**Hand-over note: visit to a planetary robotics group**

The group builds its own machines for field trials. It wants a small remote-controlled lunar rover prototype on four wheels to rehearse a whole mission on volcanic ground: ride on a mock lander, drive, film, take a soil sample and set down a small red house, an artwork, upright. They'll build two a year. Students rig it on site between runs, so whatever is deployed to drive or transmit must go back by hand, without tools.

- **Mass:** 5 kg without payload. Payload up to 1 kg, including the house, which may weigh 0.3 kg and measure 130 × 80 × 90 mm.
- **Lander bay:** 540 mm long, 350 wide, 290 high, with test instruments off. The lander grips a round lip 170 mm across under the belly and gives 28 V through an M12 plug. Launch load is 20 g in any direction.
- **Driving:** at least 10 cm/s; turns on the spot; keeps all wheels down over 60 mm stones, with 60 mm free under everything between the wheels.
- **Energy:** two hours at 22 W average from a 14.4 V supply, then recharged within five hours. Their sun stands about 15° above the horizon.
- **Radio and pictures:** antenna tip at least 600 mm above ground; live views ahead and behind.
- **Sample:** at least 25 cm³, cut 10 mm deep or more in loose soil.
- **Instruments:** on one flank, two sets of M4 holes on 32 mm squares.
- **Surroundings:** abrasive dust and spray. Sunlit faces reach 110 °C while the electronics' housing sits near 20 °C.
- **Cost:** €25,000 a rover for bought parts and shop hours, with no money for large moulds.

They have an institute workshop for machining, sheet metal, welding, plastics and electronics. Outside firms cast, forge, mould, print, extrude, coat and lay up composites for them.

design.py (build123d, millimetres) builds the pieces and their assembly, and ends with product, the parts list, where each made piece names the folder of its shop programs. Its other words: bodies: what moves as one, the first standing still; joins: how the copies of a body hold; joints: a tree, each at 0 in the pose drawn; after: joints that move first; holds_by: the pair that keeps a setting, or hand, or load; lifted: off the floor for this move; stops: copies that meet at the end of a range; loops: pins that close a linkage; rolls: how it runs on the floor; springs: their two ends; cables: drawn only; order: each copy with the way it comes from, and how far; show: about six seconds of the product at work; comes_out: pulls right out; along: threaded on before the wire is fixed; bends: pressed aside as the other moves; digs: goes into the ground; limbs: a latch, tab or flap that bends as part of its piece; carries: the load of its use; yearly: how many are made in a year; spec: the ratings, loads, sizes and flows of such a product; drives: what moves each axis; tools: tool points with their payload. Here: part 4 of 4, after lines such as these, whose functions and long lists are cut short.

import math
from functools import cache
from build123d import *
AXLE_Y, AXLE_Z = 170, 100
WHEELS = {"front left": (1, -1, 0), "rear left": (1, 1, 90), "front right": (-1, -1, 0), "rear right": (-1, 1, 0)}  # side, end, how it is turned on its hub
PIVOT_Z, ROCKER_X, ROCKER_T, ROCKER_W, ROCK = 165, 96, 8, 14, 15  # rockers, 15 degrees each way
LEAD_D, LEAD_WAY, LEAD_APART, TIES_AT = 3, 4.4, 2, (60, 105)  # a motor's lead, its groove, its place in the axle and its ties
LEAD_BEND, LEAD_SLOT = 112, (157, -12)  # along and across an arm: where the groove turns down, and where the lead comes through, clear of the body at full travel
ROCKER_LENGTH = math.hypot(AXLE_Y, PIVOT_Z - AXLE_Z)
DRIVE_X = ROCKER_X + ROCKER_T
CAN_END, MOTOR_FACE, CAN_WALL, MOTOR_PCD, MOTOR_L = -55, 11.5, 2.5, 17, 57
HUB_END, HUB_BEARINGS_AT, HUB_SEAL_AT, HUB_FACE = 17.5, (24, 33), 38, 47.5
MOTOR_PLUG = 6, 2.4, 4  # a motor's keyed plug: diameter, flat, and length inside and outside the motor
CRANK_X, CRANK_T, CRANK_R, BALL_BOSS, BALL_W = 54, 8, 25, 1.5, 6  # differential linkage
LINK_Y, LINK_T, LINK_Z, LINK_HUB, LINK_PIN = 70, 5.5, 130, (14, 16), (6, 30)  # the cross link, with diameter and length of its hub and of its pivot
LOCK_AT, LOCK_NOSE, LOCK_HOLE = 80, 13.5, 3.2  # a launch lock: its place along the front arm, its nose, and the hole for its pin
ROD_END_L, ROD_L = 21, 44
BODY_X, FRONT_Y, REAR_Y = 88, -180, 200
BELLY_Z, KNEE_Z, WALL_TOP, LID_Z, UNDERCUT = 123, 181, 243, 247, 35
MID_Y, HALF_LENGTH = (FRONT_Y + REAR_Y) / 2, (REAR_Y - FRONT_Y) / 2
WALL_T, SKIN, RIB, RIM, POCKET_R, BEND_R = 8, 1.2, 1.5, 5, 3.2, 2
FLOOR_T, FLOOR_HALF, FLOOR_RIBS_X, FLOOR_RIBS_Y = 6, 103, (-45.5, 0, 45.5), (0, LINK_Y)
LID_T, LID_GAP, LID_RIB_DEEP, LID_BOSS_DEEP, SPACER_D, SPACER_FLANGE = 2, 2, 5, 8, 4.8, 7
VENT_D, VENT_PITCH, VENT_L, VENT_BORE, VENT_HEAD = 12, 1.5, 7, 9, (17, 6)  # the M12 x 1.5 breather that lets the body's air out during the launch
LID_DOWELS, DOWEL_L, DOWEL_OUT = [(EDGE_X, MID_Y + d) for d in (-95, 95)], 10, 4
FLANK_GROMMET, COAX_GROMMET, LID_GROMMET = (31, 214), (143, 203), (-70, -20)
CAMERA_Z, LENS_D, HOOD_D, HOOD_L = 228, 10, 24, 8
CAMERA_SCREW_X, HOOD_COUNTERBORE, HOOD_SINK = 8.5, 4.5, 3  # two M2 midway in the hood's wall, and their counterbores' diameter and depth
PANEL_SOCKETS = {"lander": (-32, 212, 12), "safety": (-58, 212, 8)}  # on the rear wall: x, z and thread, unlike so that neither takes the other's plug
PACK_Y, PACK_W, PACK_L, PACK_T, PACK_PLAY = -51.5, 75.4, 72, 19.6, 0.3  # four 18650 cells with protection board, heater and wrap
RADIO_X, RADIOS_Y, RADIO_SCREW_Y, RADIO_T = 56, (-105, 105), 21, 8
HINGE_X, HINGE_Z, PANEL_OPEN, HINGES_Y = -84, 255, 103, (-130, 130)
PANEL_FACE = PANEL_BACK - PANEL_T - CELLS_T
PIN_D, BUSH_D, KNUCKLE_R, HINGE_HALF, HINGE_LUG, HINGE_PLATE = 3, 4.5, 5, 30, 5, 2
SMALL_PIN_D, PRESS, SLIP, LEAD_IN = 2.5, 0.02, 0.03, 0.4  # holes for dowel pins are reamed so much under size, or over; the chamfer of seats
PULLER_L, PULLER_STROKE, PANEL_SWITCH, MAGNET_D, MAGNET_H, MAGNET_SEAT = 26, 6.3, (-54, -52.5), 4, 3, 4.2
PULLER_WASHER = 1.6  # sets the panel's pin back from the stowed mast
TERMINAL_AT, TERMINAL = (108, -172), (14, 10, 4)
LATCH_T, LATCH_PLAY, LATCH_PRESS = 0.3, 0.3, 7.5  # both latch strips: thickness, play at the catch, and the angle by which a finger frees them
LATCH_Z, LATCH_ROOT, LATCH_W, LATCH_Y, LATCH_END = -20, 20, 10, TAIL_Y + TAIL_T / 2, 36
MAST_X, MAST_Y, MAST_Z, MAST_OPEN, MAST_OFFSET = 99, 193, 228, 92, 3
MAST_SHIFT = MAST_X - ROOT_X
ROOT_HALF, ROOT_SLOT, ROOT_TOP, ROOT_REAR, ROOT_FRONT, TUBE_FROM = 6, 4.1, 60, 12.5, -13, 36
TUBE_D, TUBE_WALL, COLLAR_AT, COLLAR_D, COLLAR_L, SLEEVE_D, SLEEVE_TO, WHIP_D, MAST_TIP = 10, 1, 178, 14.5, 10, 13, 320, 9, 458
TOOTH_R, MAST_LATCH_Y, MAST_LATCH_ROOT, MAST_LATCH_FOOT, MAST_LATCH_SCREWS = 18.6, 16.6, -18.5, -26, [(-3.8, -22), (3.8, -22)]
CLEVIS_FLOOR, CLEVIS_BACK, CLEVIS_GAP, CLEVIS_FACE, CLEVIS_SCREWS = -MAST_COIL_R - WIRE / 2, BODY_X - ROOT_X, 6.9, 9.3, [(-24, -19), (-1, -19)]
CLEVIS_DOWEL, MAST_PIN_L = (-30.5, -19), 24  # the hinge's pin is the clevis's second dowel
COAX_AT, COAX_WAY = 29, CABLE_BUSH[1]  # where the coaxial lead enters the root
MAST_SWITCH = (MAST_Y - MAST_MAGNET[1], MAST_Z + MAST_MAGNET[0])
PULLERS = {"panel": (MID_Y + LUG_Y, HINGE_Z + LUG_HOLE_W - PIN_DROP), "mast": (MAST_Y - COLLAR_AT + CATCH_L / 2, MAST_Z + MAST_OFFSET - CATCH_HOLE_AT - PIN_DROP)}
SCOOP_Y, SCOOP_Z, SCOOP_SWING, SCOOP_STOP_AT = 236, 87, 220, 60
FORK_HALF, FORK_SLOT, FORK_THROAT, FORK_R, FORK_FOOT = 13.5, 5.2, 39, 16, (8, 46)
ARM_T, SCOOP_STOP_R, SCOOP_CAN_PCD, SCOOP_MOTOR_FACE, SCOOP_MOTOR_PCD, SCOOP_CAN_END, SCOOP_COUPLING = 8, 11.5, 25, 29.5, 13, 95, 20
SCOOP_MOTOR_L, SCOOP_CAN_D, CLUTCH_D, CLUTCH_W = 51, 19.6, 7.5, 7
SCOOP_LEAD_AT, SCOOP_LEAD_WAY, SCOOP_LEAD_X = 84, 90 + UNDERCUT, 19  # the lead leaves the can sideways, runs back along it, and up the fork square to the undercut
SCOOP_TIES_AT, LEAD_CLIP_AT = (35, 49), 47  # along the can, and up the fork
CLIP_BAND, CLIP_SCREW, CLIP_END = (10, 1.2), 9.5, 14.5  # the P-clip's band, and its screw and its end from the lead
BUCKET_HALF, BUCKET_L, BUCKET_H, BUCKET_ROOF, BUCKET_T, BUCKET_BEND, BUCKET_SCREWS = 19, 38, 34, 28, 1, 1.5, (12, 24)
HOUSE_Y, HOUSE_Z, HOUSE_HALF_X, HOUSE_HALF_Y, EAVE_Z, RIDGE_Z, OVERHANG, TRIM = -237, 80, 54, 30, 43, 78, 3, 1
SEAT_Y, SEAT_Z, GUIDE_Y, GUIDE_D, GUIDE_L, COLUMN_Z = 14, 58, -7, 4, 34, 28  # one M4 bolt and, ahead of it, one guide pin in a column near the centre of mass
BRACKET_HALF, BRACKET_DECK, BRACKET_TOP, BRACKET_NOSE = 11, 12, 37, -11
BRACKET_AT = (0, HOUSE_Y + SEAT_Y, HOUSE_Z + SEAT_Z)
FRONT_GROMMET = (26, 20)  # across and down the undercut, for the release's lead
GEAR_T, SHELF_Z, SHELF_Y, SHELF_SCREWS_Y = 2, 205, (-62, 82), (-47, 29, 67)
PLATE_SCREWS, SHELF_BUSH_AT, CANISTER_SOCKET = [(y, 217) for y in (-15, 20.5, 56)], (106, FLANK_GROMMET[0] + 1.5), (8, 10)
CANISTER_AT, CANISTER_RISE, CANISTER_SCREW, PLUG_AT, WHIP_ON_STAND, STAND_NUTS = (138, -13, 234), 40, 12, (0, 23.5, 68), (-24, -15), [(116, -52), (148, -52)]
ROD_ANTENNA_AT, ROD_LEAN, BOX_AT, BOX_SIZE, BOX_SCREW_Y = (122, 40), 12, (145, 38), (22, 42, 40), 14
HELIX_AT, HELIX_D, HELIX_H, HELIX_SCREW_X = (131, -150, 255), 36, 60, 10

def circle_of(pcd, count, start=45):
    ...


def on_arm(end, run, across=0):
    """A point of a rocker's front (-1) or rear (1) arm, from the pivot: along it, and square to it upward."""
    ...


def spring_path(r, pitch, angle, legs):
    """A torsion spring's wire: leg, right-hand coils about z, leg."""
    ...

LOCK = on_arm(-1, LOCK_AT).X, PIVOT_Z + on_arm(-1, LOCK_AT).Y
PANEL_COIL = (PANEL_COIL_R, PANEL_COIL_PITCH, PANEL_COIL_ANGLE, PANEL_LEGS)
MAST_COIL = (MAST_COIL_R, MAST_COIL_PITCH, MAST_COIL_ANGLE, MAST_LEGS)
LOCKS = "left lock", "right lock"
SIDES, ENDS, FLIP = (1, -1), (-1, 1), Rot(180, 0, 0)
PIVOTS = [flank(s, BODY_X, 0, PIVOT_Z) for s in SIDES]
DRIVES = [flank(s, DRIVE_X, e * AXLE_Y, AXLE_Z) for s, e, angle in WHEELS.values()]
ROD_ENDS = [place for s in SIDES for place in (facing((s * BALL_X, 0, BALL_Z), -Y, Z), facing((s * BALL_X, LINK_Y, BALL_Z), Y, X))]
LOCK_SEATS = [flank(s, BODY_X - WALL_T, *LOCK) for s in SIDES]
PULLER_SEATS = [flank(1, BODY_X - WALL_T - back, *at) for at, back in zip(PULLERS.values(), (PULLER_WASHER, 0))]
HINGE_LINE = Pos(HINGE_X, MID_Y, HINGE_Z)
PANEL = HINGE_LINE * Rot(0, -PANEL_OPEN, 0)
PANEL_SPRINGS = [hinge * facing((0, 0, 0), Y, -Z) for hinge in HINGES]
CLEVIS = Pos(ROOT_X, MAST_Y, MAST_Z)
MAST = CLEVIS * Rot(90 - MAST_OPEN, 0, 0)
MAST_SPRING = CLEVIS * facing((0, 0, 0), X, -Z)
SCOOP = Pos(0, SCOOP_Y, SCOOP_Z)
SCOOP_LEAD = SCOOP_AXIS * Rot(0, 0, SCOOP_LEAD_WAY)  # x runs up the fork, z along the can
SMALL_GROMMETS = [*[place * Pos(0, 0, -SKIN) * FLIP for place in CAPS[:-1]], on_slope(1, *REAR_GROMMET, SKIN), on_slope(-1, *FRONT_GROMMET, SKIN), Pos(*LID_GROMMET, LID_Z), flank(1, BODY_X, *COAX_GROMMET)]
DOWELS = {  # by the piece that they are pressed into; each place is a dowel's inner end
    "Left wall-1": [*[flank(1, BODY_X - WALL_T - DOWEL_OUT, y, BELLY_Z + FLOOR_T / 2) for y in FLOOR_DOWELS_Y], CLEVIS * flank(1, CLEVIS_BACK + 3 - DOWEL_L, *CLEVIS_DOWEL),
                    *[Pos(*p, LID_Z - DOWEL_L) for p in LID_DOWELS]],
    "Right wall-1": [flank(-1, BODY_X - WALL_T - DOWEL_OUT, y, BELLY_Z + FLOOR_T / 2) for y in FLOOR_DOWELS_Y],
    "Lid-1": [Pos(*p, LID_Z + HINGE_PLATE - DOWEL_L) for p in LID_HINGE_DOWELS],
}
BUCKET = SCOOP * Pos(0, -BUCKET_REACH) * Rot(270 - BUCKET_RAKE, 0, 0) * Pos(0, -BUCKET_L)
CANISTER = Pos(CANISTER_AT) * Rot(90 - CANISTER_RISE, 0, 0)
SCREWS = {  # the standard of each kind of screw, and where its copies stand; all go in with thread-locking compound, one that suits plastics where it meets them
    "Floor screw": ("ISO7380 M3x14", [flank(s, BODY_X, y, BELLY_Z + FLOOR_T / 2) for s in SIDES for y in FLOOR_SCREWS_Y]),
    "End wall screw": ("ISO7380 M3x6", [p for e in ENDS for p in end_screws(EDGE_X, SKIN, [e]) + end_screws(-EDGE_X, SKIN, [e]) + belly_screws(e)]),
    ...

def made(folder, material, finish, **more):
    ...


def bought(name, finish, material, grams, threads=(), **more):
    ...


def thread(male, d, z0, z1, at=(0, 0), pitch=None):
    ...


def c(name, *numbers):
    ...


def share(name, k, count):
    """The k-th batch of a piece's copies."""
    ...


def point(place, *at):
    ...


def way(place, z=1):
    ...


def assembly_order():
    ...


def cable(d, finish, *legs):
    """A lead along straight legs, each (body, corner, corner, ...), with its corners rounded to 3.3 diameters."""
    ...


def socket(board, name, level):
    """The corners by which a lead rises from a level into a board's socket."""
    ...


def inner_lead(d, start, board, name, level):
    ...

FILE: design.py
def wheel_lead(name):
    side, end, angle = WHEELS[name]
    at = lambda x, *along: (side * x, on_arm(end, *along).X, PIVOT_Z + on_arm(end, *along).Y)
    plug, turn, channel = DRIVE_X + MOTOR_FACE - MOTOR_L - MOTOR_PLUG[2], DRIVE_X + CAN_END - 13, DRIVE_X - LEAD_WAY / 2
    arm = (at(plug, ROCKER_LENGTH), at(turn, ROCKER_LENGTH), at(turn, *LEAD_SLOT), at(channel, *LEAD_SLOT), at(channel, LEAD_BEND), at(channel, 46), at(DRIVE_X + 8.5, 22), at(DRIVE_X + 8.5, LEAD_APART),
           at(CRANK_X, LEAD_APART))
    return cable(LEAD_D, "black PTFE plastic", ("rocker " + name.split()[1], *arm), ("chassis", at(36, LEAD_APART), (side * 32, 20 + 8 * end, 196 + 3 * end), *socket("motor", name, 200 + 3 * end)))


def scoop_lead():
    """From the side of its plug, through both ties and the clip, to the grommet over the fork: 26 clear of the wheel."""
    tied, clipped, loop = (SCOOP_CAN_D + LEAD_D) / 2 + 0.1, FORK_HALF + CLIP_BAND[1] + LEAD_D / 2, 21
    outside = [(MOTOR_PLUG[0] / 2 + 1, SCOOP_LEAD_AT), (loop, SCOOP_LEAD_AT), (loop, SCOOP_LEAD_AT - 15), (tied, SCOOP_TIES_AT[1] + 7), (tied, loop), (loop + 4, loop),
               (LEAD_CLIP_AT - 10, clipped), (LEAD_CLIP_AT + 10, clipped), (LEAD_CLIP_AT + 30, SCOOP_LEAD_X)]
    return cable(LEAD_D, "black PTFE plastic", ("chassis", *[point(SCOOP_LEAD, up, 0, x) for up, x in outside], point(SMALL_GROMMETS[4], 0, 0, -30), *socket("motor", "scoop", 215)))


def harness():
    front = lambda out: point(SMALL_GROMMETS[5], 0, 0, out)
    (fy, fz), (bx, by), top = FLANK_GROMMET, BOX_AT, SHELF_Z + BOX_SIZE[2]
    radio_z, puller_x, face = LID_Z - LID_BOSS_DEEP - RADIO_T / 2, BODY_X - WALL_T - PULLER_L, PANEL_FACE - 1.2
    behind = lambda at, run: [(at[0], REAR_Y - 11, at[1]), (at[0], REAR_Y - run, at[1])]
    port = lambda x, y, level: [(RADIO_X + x, y, level), (RADIO_X + x, y, radio_z - RADIO_T / 2)]  # a radio's Ethernet port, from below
    (cy, cz), (sx, sy) = COAX_GROMMET, SHELF_BUSH_AT
    return [
        *[wheel_lead(name) for name in WHEELS],
        scoop_lead(),
        inner_lead(3.5, [(0, PACK_Y - PACK_L / 2, 141), (0, PACK_Y - PACK_L / 2 - 20, 141), (0, PACK_Y - PACK_L / 2 - 20, 190)], "power", "battery", 190),
        inner_lead(2, [(0, 0, BELLY_Z + FLOOR_T + 16), (0, 0, 180)], "power", "separation", 186),
        inner_lead(2.5, behind(PANEL_SOCKETS["safety"], 28), "power", "safety", 208),
        inner_lead(2.5, behind(PANEL_SOCKETS["lander"], 28), "power", "lander", 214),
        inner_lead(2.5, socket("motor", "supply", 204)[::-1], "power", "motor rail", 204),
        inner_lead(2.5, socket("computer", "power link", 212)[::-1], "power", "computer link", 212),
        inner_lead(2, socket("motor", "link", 216)[::-1], "computer", "motor link", 216),
        inner_lead(2, [(0, FRONT_Y + 14, CAMERA_Z - 6), (0, FRONT_Y + 24, CAMERA_Z - 6)], "computer", "front camera", 216),
        inner_lead(2, [(0, REAR_Y - 14, CAMERA_Z - 6), (0, REAR_Y - 30, CAMERA_Z - 6), (0, REAR_Y - 50, 212)], "computer", "rear camera", 212),
        inner_lead(2, [(RADIO_X, RADIOS_Y[0] - 25, radio_z), (RADIO_X, RADIOS_Y[0] - 38, radio_z), (RADIO_X, RADIOS_Y[0] - 38, 216)], "computer", "radio 1", 216),
        inner_lead(2, [(RADIO_X, RADIOS_Y[1] - 25, radio_z), (RADIO_X, RADIOS_Y[1] - 40, radio_z), (44, RADIOS_Y[1] - 50, 210)], "computer", "radio 2", 210),
        inner_lead(1.6, [(*PANEL_SWITCH, HINGE_Z + PANEL_FACE - 21), (*PANEL_SWITCH, 216)], "computer", "panel switch", 216),
        inner_lead(1.6, [(BODY_X - 20, *MAST_SWITCH), (60, *MAST_SWITCH), (50, MAST_SWITCH[0] - 12, 206)], "computer", "mast switch", 206),
        inner_lead(1.6, [(puller_x - PULLER_WASHER, *PULLERS["panel"]), (44, *PULLERS["panel"]), (44, PULLERS["panel"][0], 216)], "power", "panel puller", 216),
        inner_lead(1.6, [(puller_x, *PULLERS["mast"])], "power", "mast puller", PULLERS["mast"][1]),
        *[inner_lead(1.6, [(s * puller_x, *LOCK), (s * (puller_x - 7), *LOCK), (s * (puller_x - 7), LOCK[0], 176)], "power", name, 176) for s, name in zip(SIDES, LOCKS)],
        inner_lead(2.5, [point(Pos(BRACKET_AT), 5.5, 0, 20), point(Pos(BRACKET_AT), FRONT_GROMMET[0], 0, 20), front(16), front(-24)], "power", "house release", 198),
        cable(2, "white PTFE plastic", ("panel", point(PANEL, TERMINAL_AT[0] - TERMINAL[0] / 2, TERMINAL_AT[1], face), point(PANEL, TERMINAL_AT[0] - TERMINAL[0], TERMINAL_AT[1], face),
                                        point(PANEL, 30, -96, face), point(PANEL, 11, -78, face), point(PANEL, 11, -68, face)),  # it crosses along the hinge line
              ("chassis", (LID_GROMMET[0] - 3, LID_GROMMET[1] - 16, 259), (*LID_GROMMET, 257), (*LID_GROMMET, 212), *socket("power", "solar", 212))),
        cable(1.8, "white PTFE plastic", ("chassis", (RADIO_X, RADIOS_Y[1] + 25, radio_z), (RADIO_X, cy, radio_z), (RADIO_X, cy, cz), (MAST_X, cy, cz)),  # longest as drawn; stowed, its loop hangs under the root
              ("mast", point(MAST, MAST_SHIFT, ROOT_FRONT - 11, COAX_AT), point(MAST, MAST_SHIFT, MAST_OFFSET, COAX_AT), point(MAST, MAST_SHIFT, MAST_OFFSET, SLEEVE_TO - 12))),
        cable(1.8, "white PTFE plastic", ("chassis", (RADIO_X, RADIOS_Y[0] + 25, radio_z), (RADIO_X, RADIOS_Y[0] + 40, radio_z), (64, -30, fz), (64, sy, fz), (sx, sy, fz), (sx, sy, SHELF_Z - 18),
                                          (*ROD_ANTENNA_AT, SHELF_Z - 18), (*ROD_ANTENNA_AT, SHELF_Z - 7))),
        inner_lead(2.5, [(bx - BOX_SIZE[0] / 2, fy - 1.1, fz), (56, fy - 1.1, fz)], "computer", "payload", fz),
        cable(3, "black PTFE plastic", ("chassis", (CANISTER_AT[0], by - BOX_SIZE[1] / 2, point(CANISTER, 0, 0, -20)[2]), point(CANISTER, 0, 0, -20), point(CANISTER, 0, 0, -CANISTER_SOCKET[1]))),
        cable(1.8, "black PTFE plastic", ("chassis", point(CANISTER, *WHIP_ON_STAND, -7), point(CANISTER, *WHIP_ON_STAND, -17), (128, 6, 214), (bx + 3, 6, 214), (bx + 3, by - BOX_SIZE[1] / 2, 214))),
        cable(4.5, "white PTFE plastic", ("chassis", point(CANISTER * Pos(PLUG_AT), 0, 0, 30), (134, -100, 328), (128, -135, 338), (122, -168, 334), (120, -182, 308), (120, -182, 266),
                                          (HELIX_AT[0] - 6, HELIX_AT[1] - 17, 266))),
        cable(3.5, "white PTFE plastic", ("chassis", (bx, by - 17, top), (bx, by - 20, 272), (bx - 2, 46, 302), (bx - 4, 62, 292), (bx - 2, by + 16, 262), (bx - 2, by + 16, top))),
        cable(3.5, "white PTFE plastic", ("chassis", (bx + 5, by + 6, top), (bx + 5, by + 6, 284), (bx, 78, 284), (bx, 92, 262), (bx, 80, 238), (bx, by + BOX_SIZE[1] / 2, 238))),
        *[cable(2.5, PTFE_WIRE, ("chassis", (6, MID_Y + end * (HALF_LENGTH - 14), CAMERA_Z - 6), (6, MID_Y + end * (HALF_LENGTH - 28), CAMERA_Z - 6), *port(0, y + end * 10, 216))) for end, y in zip(ENDS, RADIOS_Y)],
        cable(2.5, PTFE_WIRE, ("chassis", *port(8, RADIOS_Y[0] + 10, 208)[::-1], *port(8, RADIOS_Y[1] - 10, 208))),
    ]


ALUMINIUM, STRONG, SHEET, ACETAL, SPRING = "aluminium 6061-T6", "aluminium 7075-T6", "aluminium 5052-H32", "acetal (POM)", "stainless spring steel 301"
TITANIUM = "titanium grade 2"
BLACK, SILVER, TI, AMBER, PTFE_WIRE = "#1c1d20 paint", "aluminium", "#9a9c9e titanium", "#c9781a plastic", "white PTFE plastic"
WHEEL_MOTOR = "brushless geared motor 22 mm, 12 V, 5 W, 455:1, 1.6 N m, with Hall sensors, shaft with two flats"
SCOOP_MOTOR = "brushless geared motor 16 mm, 12 V, 3 W, 455:1, 0.5 N m, with Hall sensors"
PULLER = "shape-memory pin puller, self-resetting, linear actuator 12 V, 6 W, 22 N, stroke 6.3, its pin sprung outward with 3 N"
LAUNCH_LOCK = "shape-memory pin puller with long nose, latches withdrawn, reset by hand, linear actuator 12 V, 6 W, 22 N, stroke 6.3"
VANE_DAMPER = "rotary vane damper 10 x 21.5, 110 degrees, 0.2 N m at 20 rpm, one way"
RELEASE = "shape-memory release actuator 12 V, 15 W, with notched titanium bolt M4"
SNUBBER = "self-adhesive silicone bumper 8 x 3, 40 Shore A"
ROD_END = "female rod end M3, right-hand, bore 3, 2.4 kN"
BUSH = dict(finish="dark grey plastic", material="filled pa6 with solid lubricant")
CLIP = dict(finish="blackened spring steel", material="spring steel", flexible=True)
RUBBER = dict(finish="black rubber", material="rubber", flexible=True)
SEAL = dict(finish="#2b2b2b plastic", material="PTFE", flexible=True)

PIECES = {
    "Floor": made("floor", ALUMINIUM, BLACK), "Left wall": made("left_wall", ALUMINIUM, BLACK), "Right wall": made("right_wall", ALUMINIUM, BLACK),
    "Front wall": made("front_wall", SHEET, "#46484e paint"), "Rear wall": made("rear_wall", SHEET, "#46484e paint"), "Lid": made("lid", ALUMINIUM, SILVER),
    "Wall stiffener": made("wall_stiffener", ALUMINIUM, SILVER), "Lid spacer": made("lid_spacer", "PPSU", "#c8a050 plastic"), "Launch ring": made("launch_ring", STRONG, SILVER),
    "Lid gasket": made("lid_gasket", "foam", "#55585c rubber"),
    "Front blanket": made("front_blanket", "PET", AMBER, flexible=True), "Bracket blanket": made("bracket_blanket", "PET", "#e89a22 plastic", flexible=True),
    "Camera hood": made("camera_hood", ACETAL, "black plastic"), "Battery holder": made("battery_holder", "PPSU", "#c8a050 plastic"),
    "Computer board": made("computer_board", "FR4", "green"), "Power board": made("power_board", "FR4", "green"), "Motor board": made("motor_board", "FR4", "green"),
    "Pivot housing": made("pivot_housing", ALUMINIUM, SILVER), "Pivot spacer": made("pivot_spacer", ALUMINIUM, SILVER), "Rocker axle": made("rocker_axle", TITANIUM, TI),
    "Rocker": made("rocker", ALUMINIUM, BLACK), "Crank": made("crank", ALUMINIUM, SILVER), "Cross link": made("cross_link", ALUMINIUM, SILVER), "Link bridge": made("link_bridge", ALUMINIUM, SILVER),
    "Drive housing": made("drive_housing", TITANIUM, TI), "Motor can": made("motor_can", ALUMINIUM, SILVER), "Motor cap": made("motor_cap", ACETAL, "black plastic"),
    "Hub spacer": made("hub_spacer", "stainless steel 303", "stainless steel"), "Hub": made("hub", TITANIUM, TI), "Wheel": made("wheel", "PA12", "#eeece6 plastic"),
    "Wheel clamp": made("wheel_clamp", ALUMINIUM, SILVER), "Hinge base": made("hinge_base", STRONG, SILVER), "Hinge leaf": made("hinge_leaf", STRONG, SILVER), "Panel arbor": made("panel_arbor", ACETAL, "white plastic"),
    "Panel spring": made("panel_spring", SPRING, "stainless steel", flexible=True), "Panel frame": made("panel_frame", ALUMINIUM, BLACK),
    "Panel bumper": made("panel_bumper", ACETAL, "white plastic"), "Latch lug": made("latch_lug", STRONG, SILVER),
    "Panel tail": made("panel_tail", STRONG, SILVER), "Damper bracket": made("damper_bracket", ALUMINIUM, SILVER), "Mast catch": made("mast_catch", STRONG, SILVER),
    "Panel latch": made("panel_latch", SPRING, "stainless steel", flexible=True), "Mast latch": made("mast_latch", SPRING, "stainless steel", flexible=True),
    "Mast clevis": made("mast_clevis", ALUMINIUM, SILVER), "Mast root": made("mast_root", ALUMINIUM, SILVER), "Mast arbor": made("mast_arbor", ACETAL, "white plastic"),
    "Mast spring": made("mast_spring", SPRING, "stainless steel", flexible=True), "Mast tube": made("mast_tube", ALUMINIUM, "#dfe3e8 paint"),
    "Mast collar": made("mast_collar", ALUMINIUM, SILVER), "Mast sleeve": made("mast_sleeve", "PA6-GF30", "#dde4ec plastic"), "Mast lug": made("mast_lug", "PPSU", "#3fc4b0 paint"),
    "Bucket cheek": made("bucket_cheek", TITANIUM, TI),
    "Scoop fork": made("scoop_fork", ALUMINIUM, BLACK), "Scoop axle": made("scoop_axle", "stainless steel 303", "stainless steel"), "Scoop arm": made("scoop_arm", TITANIUM, TI),
    "Bucket": made("bucket", TITANIUM, TI), "Scoop can": made("scoop_can", ALUMINIUM, SILVER), "Scoop cap": made("scoop_cap", ACETAL, "black plastic"),
    "House bracket": made("house_bracket", TITANIUM, TI), "Guide pin": made("guide_pin", TITANIUM, TI, threads=[thread(True, 3, 1.5, 6)]), "House": made("house", ALUMINIUM, "#d0452f paint"),
    "Shelf": made("shelf", SHEET, BLACK), "Payload plate": made("payload_plate", ALUMINIUM, "#28324a paint"), "Instrument stand": made("instrument_stand", SHEET, BLACK),
    "Antenna post": made("antenna_post", SHEET, "#6f756c paint"),
    "Wheel gearmotor": bought(WHEEL_MOTOR, "steel", "steel", 98, [thread(False, 2, 0, -4.5, p) for p in circle_of(MOTOR_PCD, 3, 30)]),
    "Wheel gearmotor shaft": bought(WHEEL_MOTOR, "steel", "steel", 5),
    "Scoop gearmotor": bought(SCOOP_MOTOR, "steel", "steel", 52, [thread(False, 2, 0, -4.5, p) for p in circle_of(SCOOP_MOTOR_PCD, 2, 90)]),
    "Scoop gearmotor shaft": bought(SCOOP_MOTOR, "steel", "steel", 1),
    "Pin puller": bought(PULLER, "aluminium", "aluminium", 14, [thread(True, 6, 0, WALL_T - 0.3)]), "Puller pin": bought(PULLER, "steel", "stainless steel", 1.5),
    "Rocker lock": bought(LAUNCH_LOCK, "aluminium", "aluminium", 14.5, [thread(True, 6, 0, LOCK_NOSE)]), "Lock pin": bought(LAUNCH_LOCK, "steel", "stainless steel", 1.7),
    "Snubber": bought(SNUBBER, "#55585c rubber", "silicone", 0.2), "Battery pad": bought(SNUBBER, "#55585c rubber", "silicone", 0.2, flexible=True),
    "Release collar": bought(RELEASE, "#b98a4a titanium", "titanium", 8, [thread(True, 6, 1, BRACKET_DECK)]), "Release bolt": bought(RELEASE, TI, "titanium", 1, [thread(True, 4, 0, -10)]),
    "Panel damper": bought(VANE_DAMPER, "black plastic", "PBT", 3), "Panel damper shaft": bought(VANE_DAMPER, "zinc", "zinc", 1.5),
    "Tolerance ring": bought("tolerance ring 6 x 7.5 x 7, torque limiter, slips at 0.75 N m", "stainless steel", "stainless spring steel", 0.2, flexible=True),
    "Motor plug": bought("keyed motor plug, 8 pins, 1.5 A", "black plastic", "PA6", 0.6), "Angle plug": bought("keyed motor plug with side outlet, 8 pins, 1.5 A", "black plastic", "PA6", 0.8),
    "Link pivot": bought("hardened dowel pin 6 m6 x 30, steel, ISO 8734", "ground steel", "hardened steel, 60 HRC", 6.6), "Crank key": bought("parallel key DIN 6885 B 3 x 3 x 8", "steel", "steel C45", 0.6),

    "Rod end": bought(ROD_END, "zinc steel", "zinc steel", 4.5, [thread(False, 3, -ROD_END_L, 10 - ROD_END_L)]), "Rod end ball": bought(ROD_END, "chrome", "bearing steel", 1.5),
    "Link rod": {"bought": f"ROD M3x{ROD_L}"}, "Rod nut": {"bought": "ISO4032 M3"}, "Socket nut": {"bought": "ISO4035 M8x0.75"}, "Lander nut": {"bought": "ISO4035 M12x1"}, "Antenna nut": {"bought": "ISO4035 M6"},
    "Switch nut": {"bought": "ISO4035 M5"}, "Clinch nut": {"bought": "CLINCH M3"}, "Puller washer": {"bought": "ISO7089 M6"},
    "Hub bearing outer": {"bought": "BEARING 6801"}, "Hub bearing inner": {"bought": "BEARING 6801"}, "Pivot bearing outer": {"bought": "BEARING 6802"}, "Pivot bearing inner": {"bought": "BEARING 6802"},
    "Hinge pin": bought("hardened dowel pin 3 m6 x 60, stainless steel, ISO 8734", "ground steel", "hardened stainless steel, 52 HRC", 3.3),
    "Mast pin": {"bought": f"ISO2338 {PIN_D}x{MAST_PIN_L}"}, "Spring pin": {"bought": f"ISO2338 {SMALL_PIN_D}x{2 * ROOT_HALF}"}, "Dowel": {"bought": f"ISO2338 {PIN_D}x{DOWEL_L}"},
    "Rocker stop pin": bought("hardened dowel pin 6 m6 x 24, steel, ISO 8734", "ground steel", "hardened steel, 60 HRC", 5.3), "Switch magnet": {"bought": "MAGNET 4x3"}, "Scoop stop pin": {"bought": "ISO2338 3x26"},
    "Hub seal": bought("sprung PTFE lip seal 14 x 19 x 2.6", grams=0.6, **SEAL), "Pivot seal": bought("sprung PTFE lip seal 17 x 22 x 2.6", grams=0.7, **SEAL),
    "Scoop seal": bought("sprung PTFE lip seal 6 x 11 x 2.2", grams=0.3, **SEAL),
    "Hub circlip": bought("shaft circlip DIN 471 12 x 1, groove 11.5 x 1.1", grams=0.5, **CLIP), "Axle circlip": bought("shaft circlip DIN 471 15 x 1, groove 14.3 x 1.1", grams=0.7, **CLIP),
    "Bore circlip": bought("bore circlip DIN 472 21 x 1, groove 22 x 1.1", grams=1, **CLIP), "Wave spring": bought("wave spring washer for bearing 6801, 20.7 x 18.4 x 0.4, four waves, 50 N", grams=0.25, **CLIP),
    **dict.fromkeys(("Link bush", "Scoop bush"), bought("flanged plain bush 6 x 8 x 6, flange 12, plastic", grams=0.3, **BUSH)),
    "Hinge bush": bought("flanged plain bush 3 x 4.5 x 5, flange 7.5, plastic", grams=0.1, **BUSH), "Mast bush": bought("flanged plain bush 3 x 4.5 x 3, flange 7.5, plastic", grams=0.1, **BUSH),
    "Hinge sleeve": bought("plain sleeve bush 3 x 4.5 x 5, plastic", grams=0.06, **BUSH),
    "Axle cable bush": bought("nylon cable bush for a 9 mm hole, 7.4 x 9 x 6", "black plastic", "PA6", 0.2),
    **dict.fromkeys(("Mast cable bush", "Scoop cable bush"), bought("nylon cable bush for a 5 mm hole, 3.4 x 5 x 3.5", "black plastic", "PA6", 0.1)),
    "Shelf cable bush": bought("nylon cable bush for a 6 mm hole, 4.2 x 6 x 4", "black plastic", "PA6", 0.1), "Tie mount": bought("self-adhesive cable tie mount 12.5 x 12.5", "white plastic", "PA6", 0.3),
    "Vent": bought("screw-in breather vent M12 x 1.5, bore 9, with a 25 um stainless dust mesh under a splash cap", SILVER, "aluminium", 4, [thread(True, VENT_D, 0, -VENT_L, pitch=VENT_PITCH)]),
    "Radiator film": bought("self-adhesive silvered FEP radiator film 0.15, emissivity 0.8, cut to 122 x 372", "chrome", "FEP film", 15),
    "Warning label": bought("self-adhesive warning label, hot surface, ISO 7010 W017, 40 x 40", "#f2c218 plastic", "PET", 0.4),
    "Grommet": bought("rubber grommet for an 8 mm hole, 8 x 5, 1.5 mm panel", grams=0.5, **RUBBER), "Small grommet": bought("rubber grommet for a 5 mm hole, 5 x 3, 1.5 mm panel", grams=0.2, **RUBBER),
    "Axle bung": bought("rubber cable seal insert for a 9 mm bore, two leads of 3", grams=0.4, **RUBBER), "Key plug": bought("rubber blanking plug for a 2 mm hole", grams=0.03, **RUBBER),
    **dict.fromkeys(("Cable tie", "Can tie"), bought("cable tie 2.5 x 100, nylon, 80 N", "black plastic", "pa66", 0.3, flexible=True)),
    "Lead clip": bought("nylon P-clip 3 mm, 10 wide, M4, black", "black plastic", "pa6", 0.5, flexible=True),
    "Battery": bought("lithium-ion battery pack 4 x 18650, 14.4 V, 3.5 Ah, with protection, thermistor and thermostatic heater", "#3060a8 plastic", "cells", 205),
    "Solar laminate": bought("solar cell laminate on 0.5 aluminium, triple junction, 24 V, 15 W, with Pt1000, 392 x 174", "#4b437f plastic", "aluminium", 120),
    "Solar terminal": bought("terminal cover of the solar laminate, 14 x 10 x 4", "white plastic", "PC", 0.6),
    "Camera": bought("HD camera module 5 V, 1.5 W, wide-angle, fixed focus, H.264 over Ethernet, serial control", "black plastic", "aluminium", 22, [thread(False, 2, 0, -5.5, (s * CAMERA_SCREW_X, 0)) for s in SIDES]),
    "Radio": bought("radio module 2.4 GHz, 5 V, 2 W, 25 Mbit/s, two Ethernet ports and a serial port", "aluminium", "aluminium", 24),
    "Hinge switch": bought("Hall proximity sensor M5, 5 V, open collector", "steel", "stainless steel", 3, [thread(True, 5, 0, 20)]),
    "Separation switch": bought("sealed plunger switch M6, normally closed, 28 V, 1 A, stroke 3", "steel", "stainless steel", 9, [thread(True, 6, 0, -8)]),
    "Panel socket": bought("circular panel socket M8, 4 pins in two pairs, 30 V, 8 A", "nickel", "brass", 8, [thread(True, 8, 0, -12, pitch=0.75), thread(False, 6, 7, 1)]),
    "Lander socket": bought("circular panel socket M12, 4 pins, 30 V, 4 A", "nickel", "brass", 14, [thread(True, 12, 0, -12, pitch=1)]),
    "Safety plug": bought("shorting plug for the panel socket, 8 A", "red plastic", "PA6", 3, [thread(True, 6, 2, 7)]),
    "Mast whip": bought("whip antenna 2.4 GHz", "#3a3d42 plastic", "TPU", 11),
    "Whip antenna": bought("whip antenna 868 MHz, M6 stud", "black plastic", "TPU", 18, [thread(True, 6, 0, -7)]),
    "Rod antenna": bought("rod antenna 2.4 GHz, M6 stud", "white plastic", "ASA", 32, [thread(True, 6, 0, -7)]),
    "Helix antenna": bought("helix antenna for satellite positioning", "#b4b8bc paint", "PC", 38, [thread(False, 3, 0, 6, (s * HELIX_SCREW_X, 0)) for s in SIDES]),
    "Instrument canister": bought("positioning receiver module 9 to 18 V, 2 W", "#5d6b82 paint", "aluminium", 105, [thread(False, 3, 0, 6, (s * CANISTER_SCREW, 0)) for s in SIDES] + [thread(False, 6, PLUG_AT[2], PLUG_AT[2] - 8, PLUG_AT[:2])]),
    "Instrument plug": bought("coaxial plug with boot", "white plastic", "brass", 6, [thread(True, 6, 0, -7)]),
    "Interface box": bought("telemetry module 9 to 18 V, 1 W, RS-485", "black plastic", "ABS", 40, [thread(False, 3, 0, 6, (0, s * BOX_SCREW_Y)) for s in SIDES]),
    **{name: {"bought": standard, "finish": "blackened steel" if name == "Plate screw" else "stainless steel"} for name, (standard, places) in SCREWS.items()},
}


def rocker_body(k):
    counts = {"Rocker": 1, "Rocker axle": 1, "Axle circlip": 1, "Axle cable bush": 1, "Axle bung": 1, "Cable tie": 4, "Small grommet": 2, "Motor plug": 2,
              "Crank": 1, "Crank key": 1, "Crank set screw": 1, "Crank ball screw": 1, "Pivot bearing inner": 2, "Rocker screw": 4, "Drive housing": 2,
              "Motor can": 2, "Motor cap": 2, "Wheel gearmotor": 2, "Hub bearing outer": 4, "Hub seal": 2, "Wave spring": 2, "Bore circlip": 2, "Drive screw": 8, "Motor screw": 6}
    return batch(k, counts) + [f"Rod end ball-{2 * k + 1}"]


def batch(k, counts):
    return [copy for name, count in counts.items() for copy in share(name, k, count)]


def spring_ends(copy, place, coil, body):
    first, helix, last = spring_path(*coil)
    return {"copy": copy, "from": ["chassis", point(place, first @ 0)], "to": [body, point(place, last @ 1)]}


ROCKERS, RODS = ("rocker left", "rocker right"), ("rod left", "rod right")

product = {
    "name": "Lunar micro rover with house payload",
    "yearly": 2,
    "pieces": PIECES,
    "bodies": {
        "chassis": ["Floor-1"],
        **{name: rocker_body(k) for k, name in enumerate(ROCKERS)},
        "cross link": ["Cross link-1", *c("Link bush", 1, 2), *c("Rod end ball", 2, 4), *c("Link ball screw", 1, 2)],
        **{name: batch(k, {"Link rod": 1, "Rod end": 2, "Rod nut": 2}) for k, name in enumerate(RODS)},
        **{name: batch(k, {"Wheel": 1, "Hub": 1, "Wheel gearmotor shaft": 1, "Hub bearing inner": 2, "Hub spacer": 1, "Hub circlip": 1, "Wheel clamp": 1, "Wheel screw": 4}) for k, name in enumerate(WHEELS)},
        "panel": batch(0, {"Panel frame": 1, "Solar laminate": 1, "Hinge leaf": 2, "Hinge sleeve": 2, "Hinge bush": 2, "Panel bumper": 2, "Latch lug": 1, "Leaf screw": 6, "Lug screw": 2, "Bumper screw": 2, "Switch magnet": 1,
                           "Solar terminal": 1, "Panel tail": 1, "Tail screw": 2, "Panel damper shaft": 1}),
        "mast": batch(0, {"Mast root": 1, "Mast bush": 2, "Mast cable bush": 1, "Spring pin": 1, "Mast tube": 1, "Mast catch": 1, "Mast collar": 1, "Mast sleeve": 1, "Mast whip": 1, "Mast lug": 1}) + ["Switch magnet-2"],
        "scoop": batch(0, {"Scoop arm": 1, "Scoop axle": 1, "Tolerance ring": 1, "Bucket": 1, "Bucket cheek": 2, "Bucket screw": 2, "Scoop set screw": 1, "Scoop gearmotor shaft": 1}),
        "house": ["House-1", "Release bolt-1"],
        "panel pin": ["Puller pin-1"],
        "mast pin": ["Puller pin-2"],
        **{name: [f"Lock pin-{k + 1}"] for k, name in enumerate(LOCKS)},
    },
    "joins": [
        *[[f"{a}-{n}", f"{b}-{n}", how] for n in (1, 2, 3, 4) for a, b, how in (("Hub seal", "Drive housing", "press"), ("Motor cap", "Motor can", "snap"), ("Hub circlip", "Hub", "snap"),
                                                                                ("Bore circlip", "Drive housing", "snap"), ("Small grommet", "Motor cap", "snap"), ("Motor plug", "Wheel gearmotor", "press"))],
        *[[f"{a}-{n}", wall, "press"] for n, wall in ((1, "Left wall-1"), (2, "Right wall-1")) for a in ("Pivot seal", "Rocker stop pin")],
        *[[f"{a}-{n}", f"Rocker axle-{n}", how] for n in (1, 2) for a, how in (("Axle circlip", "snap"), ("Axle cable bush", "press"), ("Axle bung", "press"))],
        *[[f"Dowel-{n}", piece, "press"] for n, piece in enumerate((piece for piece, places in DOWELS.items() for place in places), 1)],
        *[[mount, wall, "glue"] for k, wall in enumerate(("Left wall-1", "Right wall-1")) for mount in share("Tie mount", k, 2)],
        *[[nut, "Shelf-1", "press"] for nut in c("Clinch nut", 3, 4, 5)], ["Angle plug-1", "Scoop gearmotor-1", "press"],
        *[[tie, f"Rocker-{k + 1}", "tie"] for k in (0, 1) for tie in share("Cable tie", k, 4)], *[[tie, "Scoop can-1", "tie"] for tie in c("Can tie", 1, 2)],
        *[[cheek, "Bucket-1", "weld"] for cheek in c("Bucket cheek", 1, 2)],
        *[[pad, "Lid-1", "glue"] for pad in c("Snubber", 1, 2, 3)], ["Snubber-4", "Antenna post-1", "glue"], *[[pad, "Floor-1", "glue"] for pad in c("Battery pad", 1, 2, 3)],
        *[[a, b + "-1", "snap"] for a, b in (("Grommet-1", "Left wall"), ("Small grommet-5", "Rear wall"), ("Small grommet-6", "Front wall"), ("Small grommet-7", "Lid"),
                                             ("Small grommet-8", "Left wall"), ("Scoop cap-1", "Scoop can"), ("Key plug-1", "Scoop can"))],
        *[[f"{bush}-{n}", leaf, "press"] for bush, leaf in (("Hinge sleeve", "Hinge leaf-1"), ("Hinge bush", "Hinge leaf-2")) for n in (1, 2)],
        ["Switch magnet-1", "Panel frame-1", "glue"], ["Switch magnet-2", "Mast root-1", "glue"],
        *[[f"Hinge pin-{n}", f"Hinge base-{n}", "press"] for n in (1, 2)],
        *[[f"{a}-{n}", b + "-1", "press"] for n in (1, 2) for a, b in (("Mast bush", "Mast root"), ("Scoop bush", "Scoop fork"), ("Link bush", "Cross link"), ("Clinch nut", "Instrument stand"))],
        *[[a + "-1", b + "-1", "press"] for a, b in (("Link pivot", "Floor"), ("Mast pin", "Left wall"), ("Spring pin", "Mast root"), ("Scoop seal", "Scoop fork"), ("Scoop stop pin", "Scoop fork"),
                                                      ("Tolerance ring", "Scoop arm"), ("Tolerance ring", "Scoop axle"), ("Mast cable bush", "Mast root"), ("Shelf cable bush", "Shelf"),
                                                      ("Scoop cable bush", "Scoop can"))],
        *[[a + "-1", b + "-1", "glue"] for a, b in (("Solar laminate", "Panel frame"), ("Mast tube", "Mast root"), ("Mast collar", "Mast tube"), ("Mast sleeve", "Mast collar"), ("Mast whip", "Mast sleeve"),
                                                     ("Mast catch", "Mast tube"), ("Solar terminal", "Solar laminate"), ("Lid gasket", "Lid"), ("Radiator film", "Lid"), ("Warning label", "Rear wall"),
                                                     ("Mast lug", "Mast whip"), ("Front blanket", "Front wall"), ("Bracket blanket", "House bracket"))],
    ],
    "joints": [
        *[{"name": name, "type": "hinge", "on": "chassis", "moves": name, "at": point(pivot), "axis": [1, 0, 0], "range": [-ROCK, ROCK], "holds_by": "load", "lifted": True} for name, pivot in zip(ROCKERS, PIVOTS)],
        {"name": "cross link", "type": "hinge", "on": "chassis", "moves": "cross link", "at": [0, LINK_Y, LINK_Z], "axis": [0, 0, 1]},
        *[{"name": name, "type": "ball", "on": rocker, "moves": name, "at": point(end), "axis": [0, 1, 0]} for name, rocker, end in zip(RODS, ROCKERS, ROD_ENDS[::2])],
        *[{"name": name, "type": "hinge", "on": "rocker " + name.split()[1], "moves": name, "at": point(drive, 0, 0, HUB_BEARINGS_AT[1]), "axis": [1, 0, 0]} for name, drive in zip(WHEELS, DRIVES)],
        {"name": "panel", "type": "hinge", "on": "chassis", "moves": "panel", "at": point(PANEL), "axis": [0, 1, 0], "range": [0, PANEL_OPEN], "holds_by": ["Panel tail-1", "Panel latch-1"],
         "after": {"mast latch": LATCH_PRESS, "mast pin": PULLER_STROKE, "mast": MAST_OPEN, "panel latch": LATCH_PRESS, "panel pin": PULLER_STROKE}},
        {"name": "mast", "type": "hinge", "on": "chassis", "moves": "mast", "at": point(MAST), "axis": [1, 0, 0], "range": [0, MAST_OPEN], "holds_by": ["Mast root-1", "Mast latch-1"],
         "after": {"mast latch": LATCH_PRESS, "mast pin": PULLER_STROKE}},
        {"name": "scoop", "type": "hinge", "on": "chassis", "moves": "scoop", "at": point(SCOOP), "axis": [1, 0, 0], "range": [0, SCOOP_SWING]},
        {"name": "house", "type": "slide", "on": "chassis", "moves": "house", "at": point(Pos(BRACKET_AT), 0, GUIDE_Y, 0), "axis": [0, 0, -1], "range": [0, HOUSE_Z], "comes_out": True,
         "holds_by": ["Release collar-1", "Release bolt-1"]},
        *[{"name": name + " pin", "type": "slide", "on": "chassis", "moves": name + " pin", "at": point(seat), "axis": [-1, 0, 0], "range": [0, PULLER_STROKE]}
          for name, seat in zip(PULLERS, PULLER_SEATS)],
        *[{"name": name, "type": "slide", "on": "chassis", "moves": name, "at": point(seat), "axis": way(seat), "range": [0, PULLER_STROKE]} for name, seat in zip(LOCKS, LOCK_SEATS)],
    ],
    "limbs": [
        {"name": "panel latch", "of": "Panel latch-1", "box": [[-LATCH_END, LATCH_Y - LATCH_W, LATCH_Z - 1], [LATCH_ROOT, LATCH_Y + LATCH_W, LATCH_Z + 1]],
         "at": point(HINGE_LINE, LATCH_ROOT, LATCH_Y, LATCH_Z), "axis": [0, -1, 0], "range": [0, LATCH_PRESS]},
        {"name": "mast latch", "of": "Mast latch-1", "box": [[-CLEVIS_FACE, MAST_LATCH_Y - 1, MAST_LATCH_ROOT], [CLEVIS_FACE, MAST_LATCH_Y + 1, TOOTH_R]],
         "at": point(CLEVIS, 0, MAST_LATCH_Y, MAST_LATCH_ROOT), "axis": [-1, 0, 0], "range": [0, LATCH_PRESS]},
    ],
    "loops": [{"between": [rod, "cross link"], "type": "ball", "at": point(end), "axis": [0, 0, 1]} for rod, end in zip(RODS, ROD_ENDS[1::2])],
    "stops": [
        *[{"joint": name, "at": at, "between": [f"Rocker-{k + 1}", f"Rocker stop pin-{k + 1}"]} for k, name in enumerate(ROCKERS) for at in (-ROCK, ROCK)],
        {"joint": "panel", "at": 0, "between": ["Hinge leaf-1", "Hinge base-1"]}, {"joint": "panel", "at": PANEL_OPEN, "between": ["Latch lug-1", "Snubber-1"]},
        {"joint": "mast", "at": 0, "between": ["Mast root-1", "Mast clevis-1"]}, {"joint": "mast", "at": MAST_OPEN, "between": ["Mast sleeve-1", "Snubber-4"]},
        *[{"joint": "scoop", "at": at, "between": ["Scoop arm-1", "Scoop stop pin-1"]} for at in (0, SCOOP_SWING)],
    ],
    "bends": [[f"Snubber-{n}", piece] for n, piece in enumerate(("Latch lug-1", "Panel bumper-1", "Panel bumper-2", "Mast sleeve-1"), 1)],
    "springs": [*[spring_ends(f"Panel spring-{k + 1}", place, PANEL_COIL, "panel") for k, place in enumerate(PANEL_SPRINGS)], spring_ends("Mast spring-1", MAST_SPRING, MAST_COIL, "mast")],
    "drives": [
        *[{"joint": name, "by": [f"Wheel gearmotor-{k + 1}", f"Wheel gearmotor shaft-{k + 1}"], "rated": 1.6, "peak": 2.4, "speed": 66} for k, name in enumerate(WHEELS)],
        {"joint": "scoop", "by": ["Scoop gearmotor-1", "Scoop gearmotor shaft-1"], "rated": 0.5, "peak": 0.75, "speed": 60},
        # A pin puller draws its pin in while it is heated; the pin springs out again, and the ramp of a lug or catch pushes it aside as a hand stows panel or mast
        *[{"joint": name + " pin", "by": [f"Pin puller-{k + 1}", f"Puller pin-{k + 1}"], "rated": 22, "peak": 22, "speed": 50} for k, name in enumerate(PULLERS)],
        # The locks hold both rockers level through launch and landing; once fired they stay withdrawn
        *[{"joint": name, "by": [f"Rocker lock-{k + 1}", f"Lock pin-{k + 1}"], "rated": 22, "peak": 22, "speed": 50} for k, name in enumerate(LOCKS)],
    ],
    "rolls": {"along": [0, -1, 0], "wheels": [[name, f"Wheel-{k + 1}"] for k, name in enumerate(WHEELS)]},
    "tools": [{"on": "Bucket-1", "at": point(BUCKET, 0, BUCKET_L, 0), "payload_kg": 0.05}],
    "carries": [{"on": ["Shelf-1"], "newtons": 10}],
    "digs": ["Bucket-1", *c("Bucket cheek", 1, 2)],
    # Rails, all from the power board:
    #   battery 14.4 V, 7 A fuse and a surge clamp, 5.6 A with all motors stalled: charged at up to 1 A by the solar laminate (24 V, 0.63 A) or the lander socket (28 V), also while it is off
    #   the laminate's four-core lead also carries its Pt1000, by which the charger follows the power point from cold to 110 C
    #   the separation switch turns it on, through the safety plug; it then holds itself on until that plug is pulled, so the plug goes in after the rover is clamped on its lander
    #   motor rail 14.4 V, 4.3 A, 5 A fuse: to the motor board; the computer's watchdog cuts it
    #   release rail 14.4 V, 1.5 A (1.73 A at full charge), 3 A fuse, one release at a time: armed by the computer; four logic-level fire switches, pulsed to 12 V rms, for both pin pullers, the house's collar and the two rocker locks
    #   5 V, 2 A: to the computer board and the hinge switches, and through a switch each to cameras and radios; both processors make their own 3.3 V
    #   its converter stops under 12 V, and with it every load, and starts again at 13.8 V; parked with all switched off, the rover draws 0.5 W
    #   payload 14.4 V, 0.5 A fuse, with RS-485: through its switch on the computer board to the interface box, which feeds the canister
    # Four wheel motors and the scoop's: one three-phase driver each on the motor board, limited to 0.94 A and 0.56 A; one eight-core lead each, plugged at both ends, carries the phases and the Hall encoder.
    # Video goes by Ethernet from each camera to its radio, and between the radios; commands, telemetry and the hinge switches use serial ports and inputs of the computer board.
    # Radio 1 feeds the rod antenna, radio 2 the mast's whip.
    # Silicone seals the joints of walls and floor, and grips the leads in each grommet; contacts go into their plugs after threading; the lid's leads have 120 of slack, tied back to the mounts: none is drawn
    "cables": harness(),
    "order": assembly_order(),
    "show": [
        {"move": {"roll": round(math.pi * AXLE_Z, 1)}, "seconds": 1.2},
        {"move": {"scoop": SCOOP_SWING}, "seconds": 1.2},  # it digs, lip first, and shows the sample to the rear camera
        {"move": {"scoop": 0}, "seconds": 0.6},  # back through its own furrow, which empties it, before the rover drives on
        {"move": {"rocker left": 9}, "seconds": 0.4},
        {"move": {"rocker left": 0, "house": HOUSE_Z}, "seconds": 0.5},
        {"move": {"mast latch": LATCH_PRESS, "panel latch": LATCH_PRESS, "mast pin": PULLER_STROKE, "panel pin": PULLER_STROKE}, "seconds": 0.1},  # unlatched and stowed by hand
        {"move": {"mast": MAST_OPEN}, "seconds": 0.5},
        {"move": {"panel": PANEL_OPEN}, "seconds": 0.5},
        {"move": {"mast pin": 0, "panel pin": 0, **dict.fromkeys(LOCKS, PULLER_STROKE)}, "seconds": 0.1},
        {"move": {"panel pin": PULLER_STROKE, **dict.fromkeys(LOCKS, 0)}, "seconds": 0.1},  # released, raised by the springs, and latched
        {"move": {"panel": 0}, "seconds": 0.6},
        {"move": {"panel latch": 0, "panel pin": 0, "mast pin": PULLER_STROKE}, "seconds": 0.1},
        {"move": {"mast": 0}, "seconds": 0.5},
        {"move": {"mast latch": 0, "mast pin": 0}, "seconds": 0.1},
    ],
    "spec": {"grams": 5000, "size": [None, 540, None], "volts": 14.4, "watts": 22, "run_hours": 2},
}
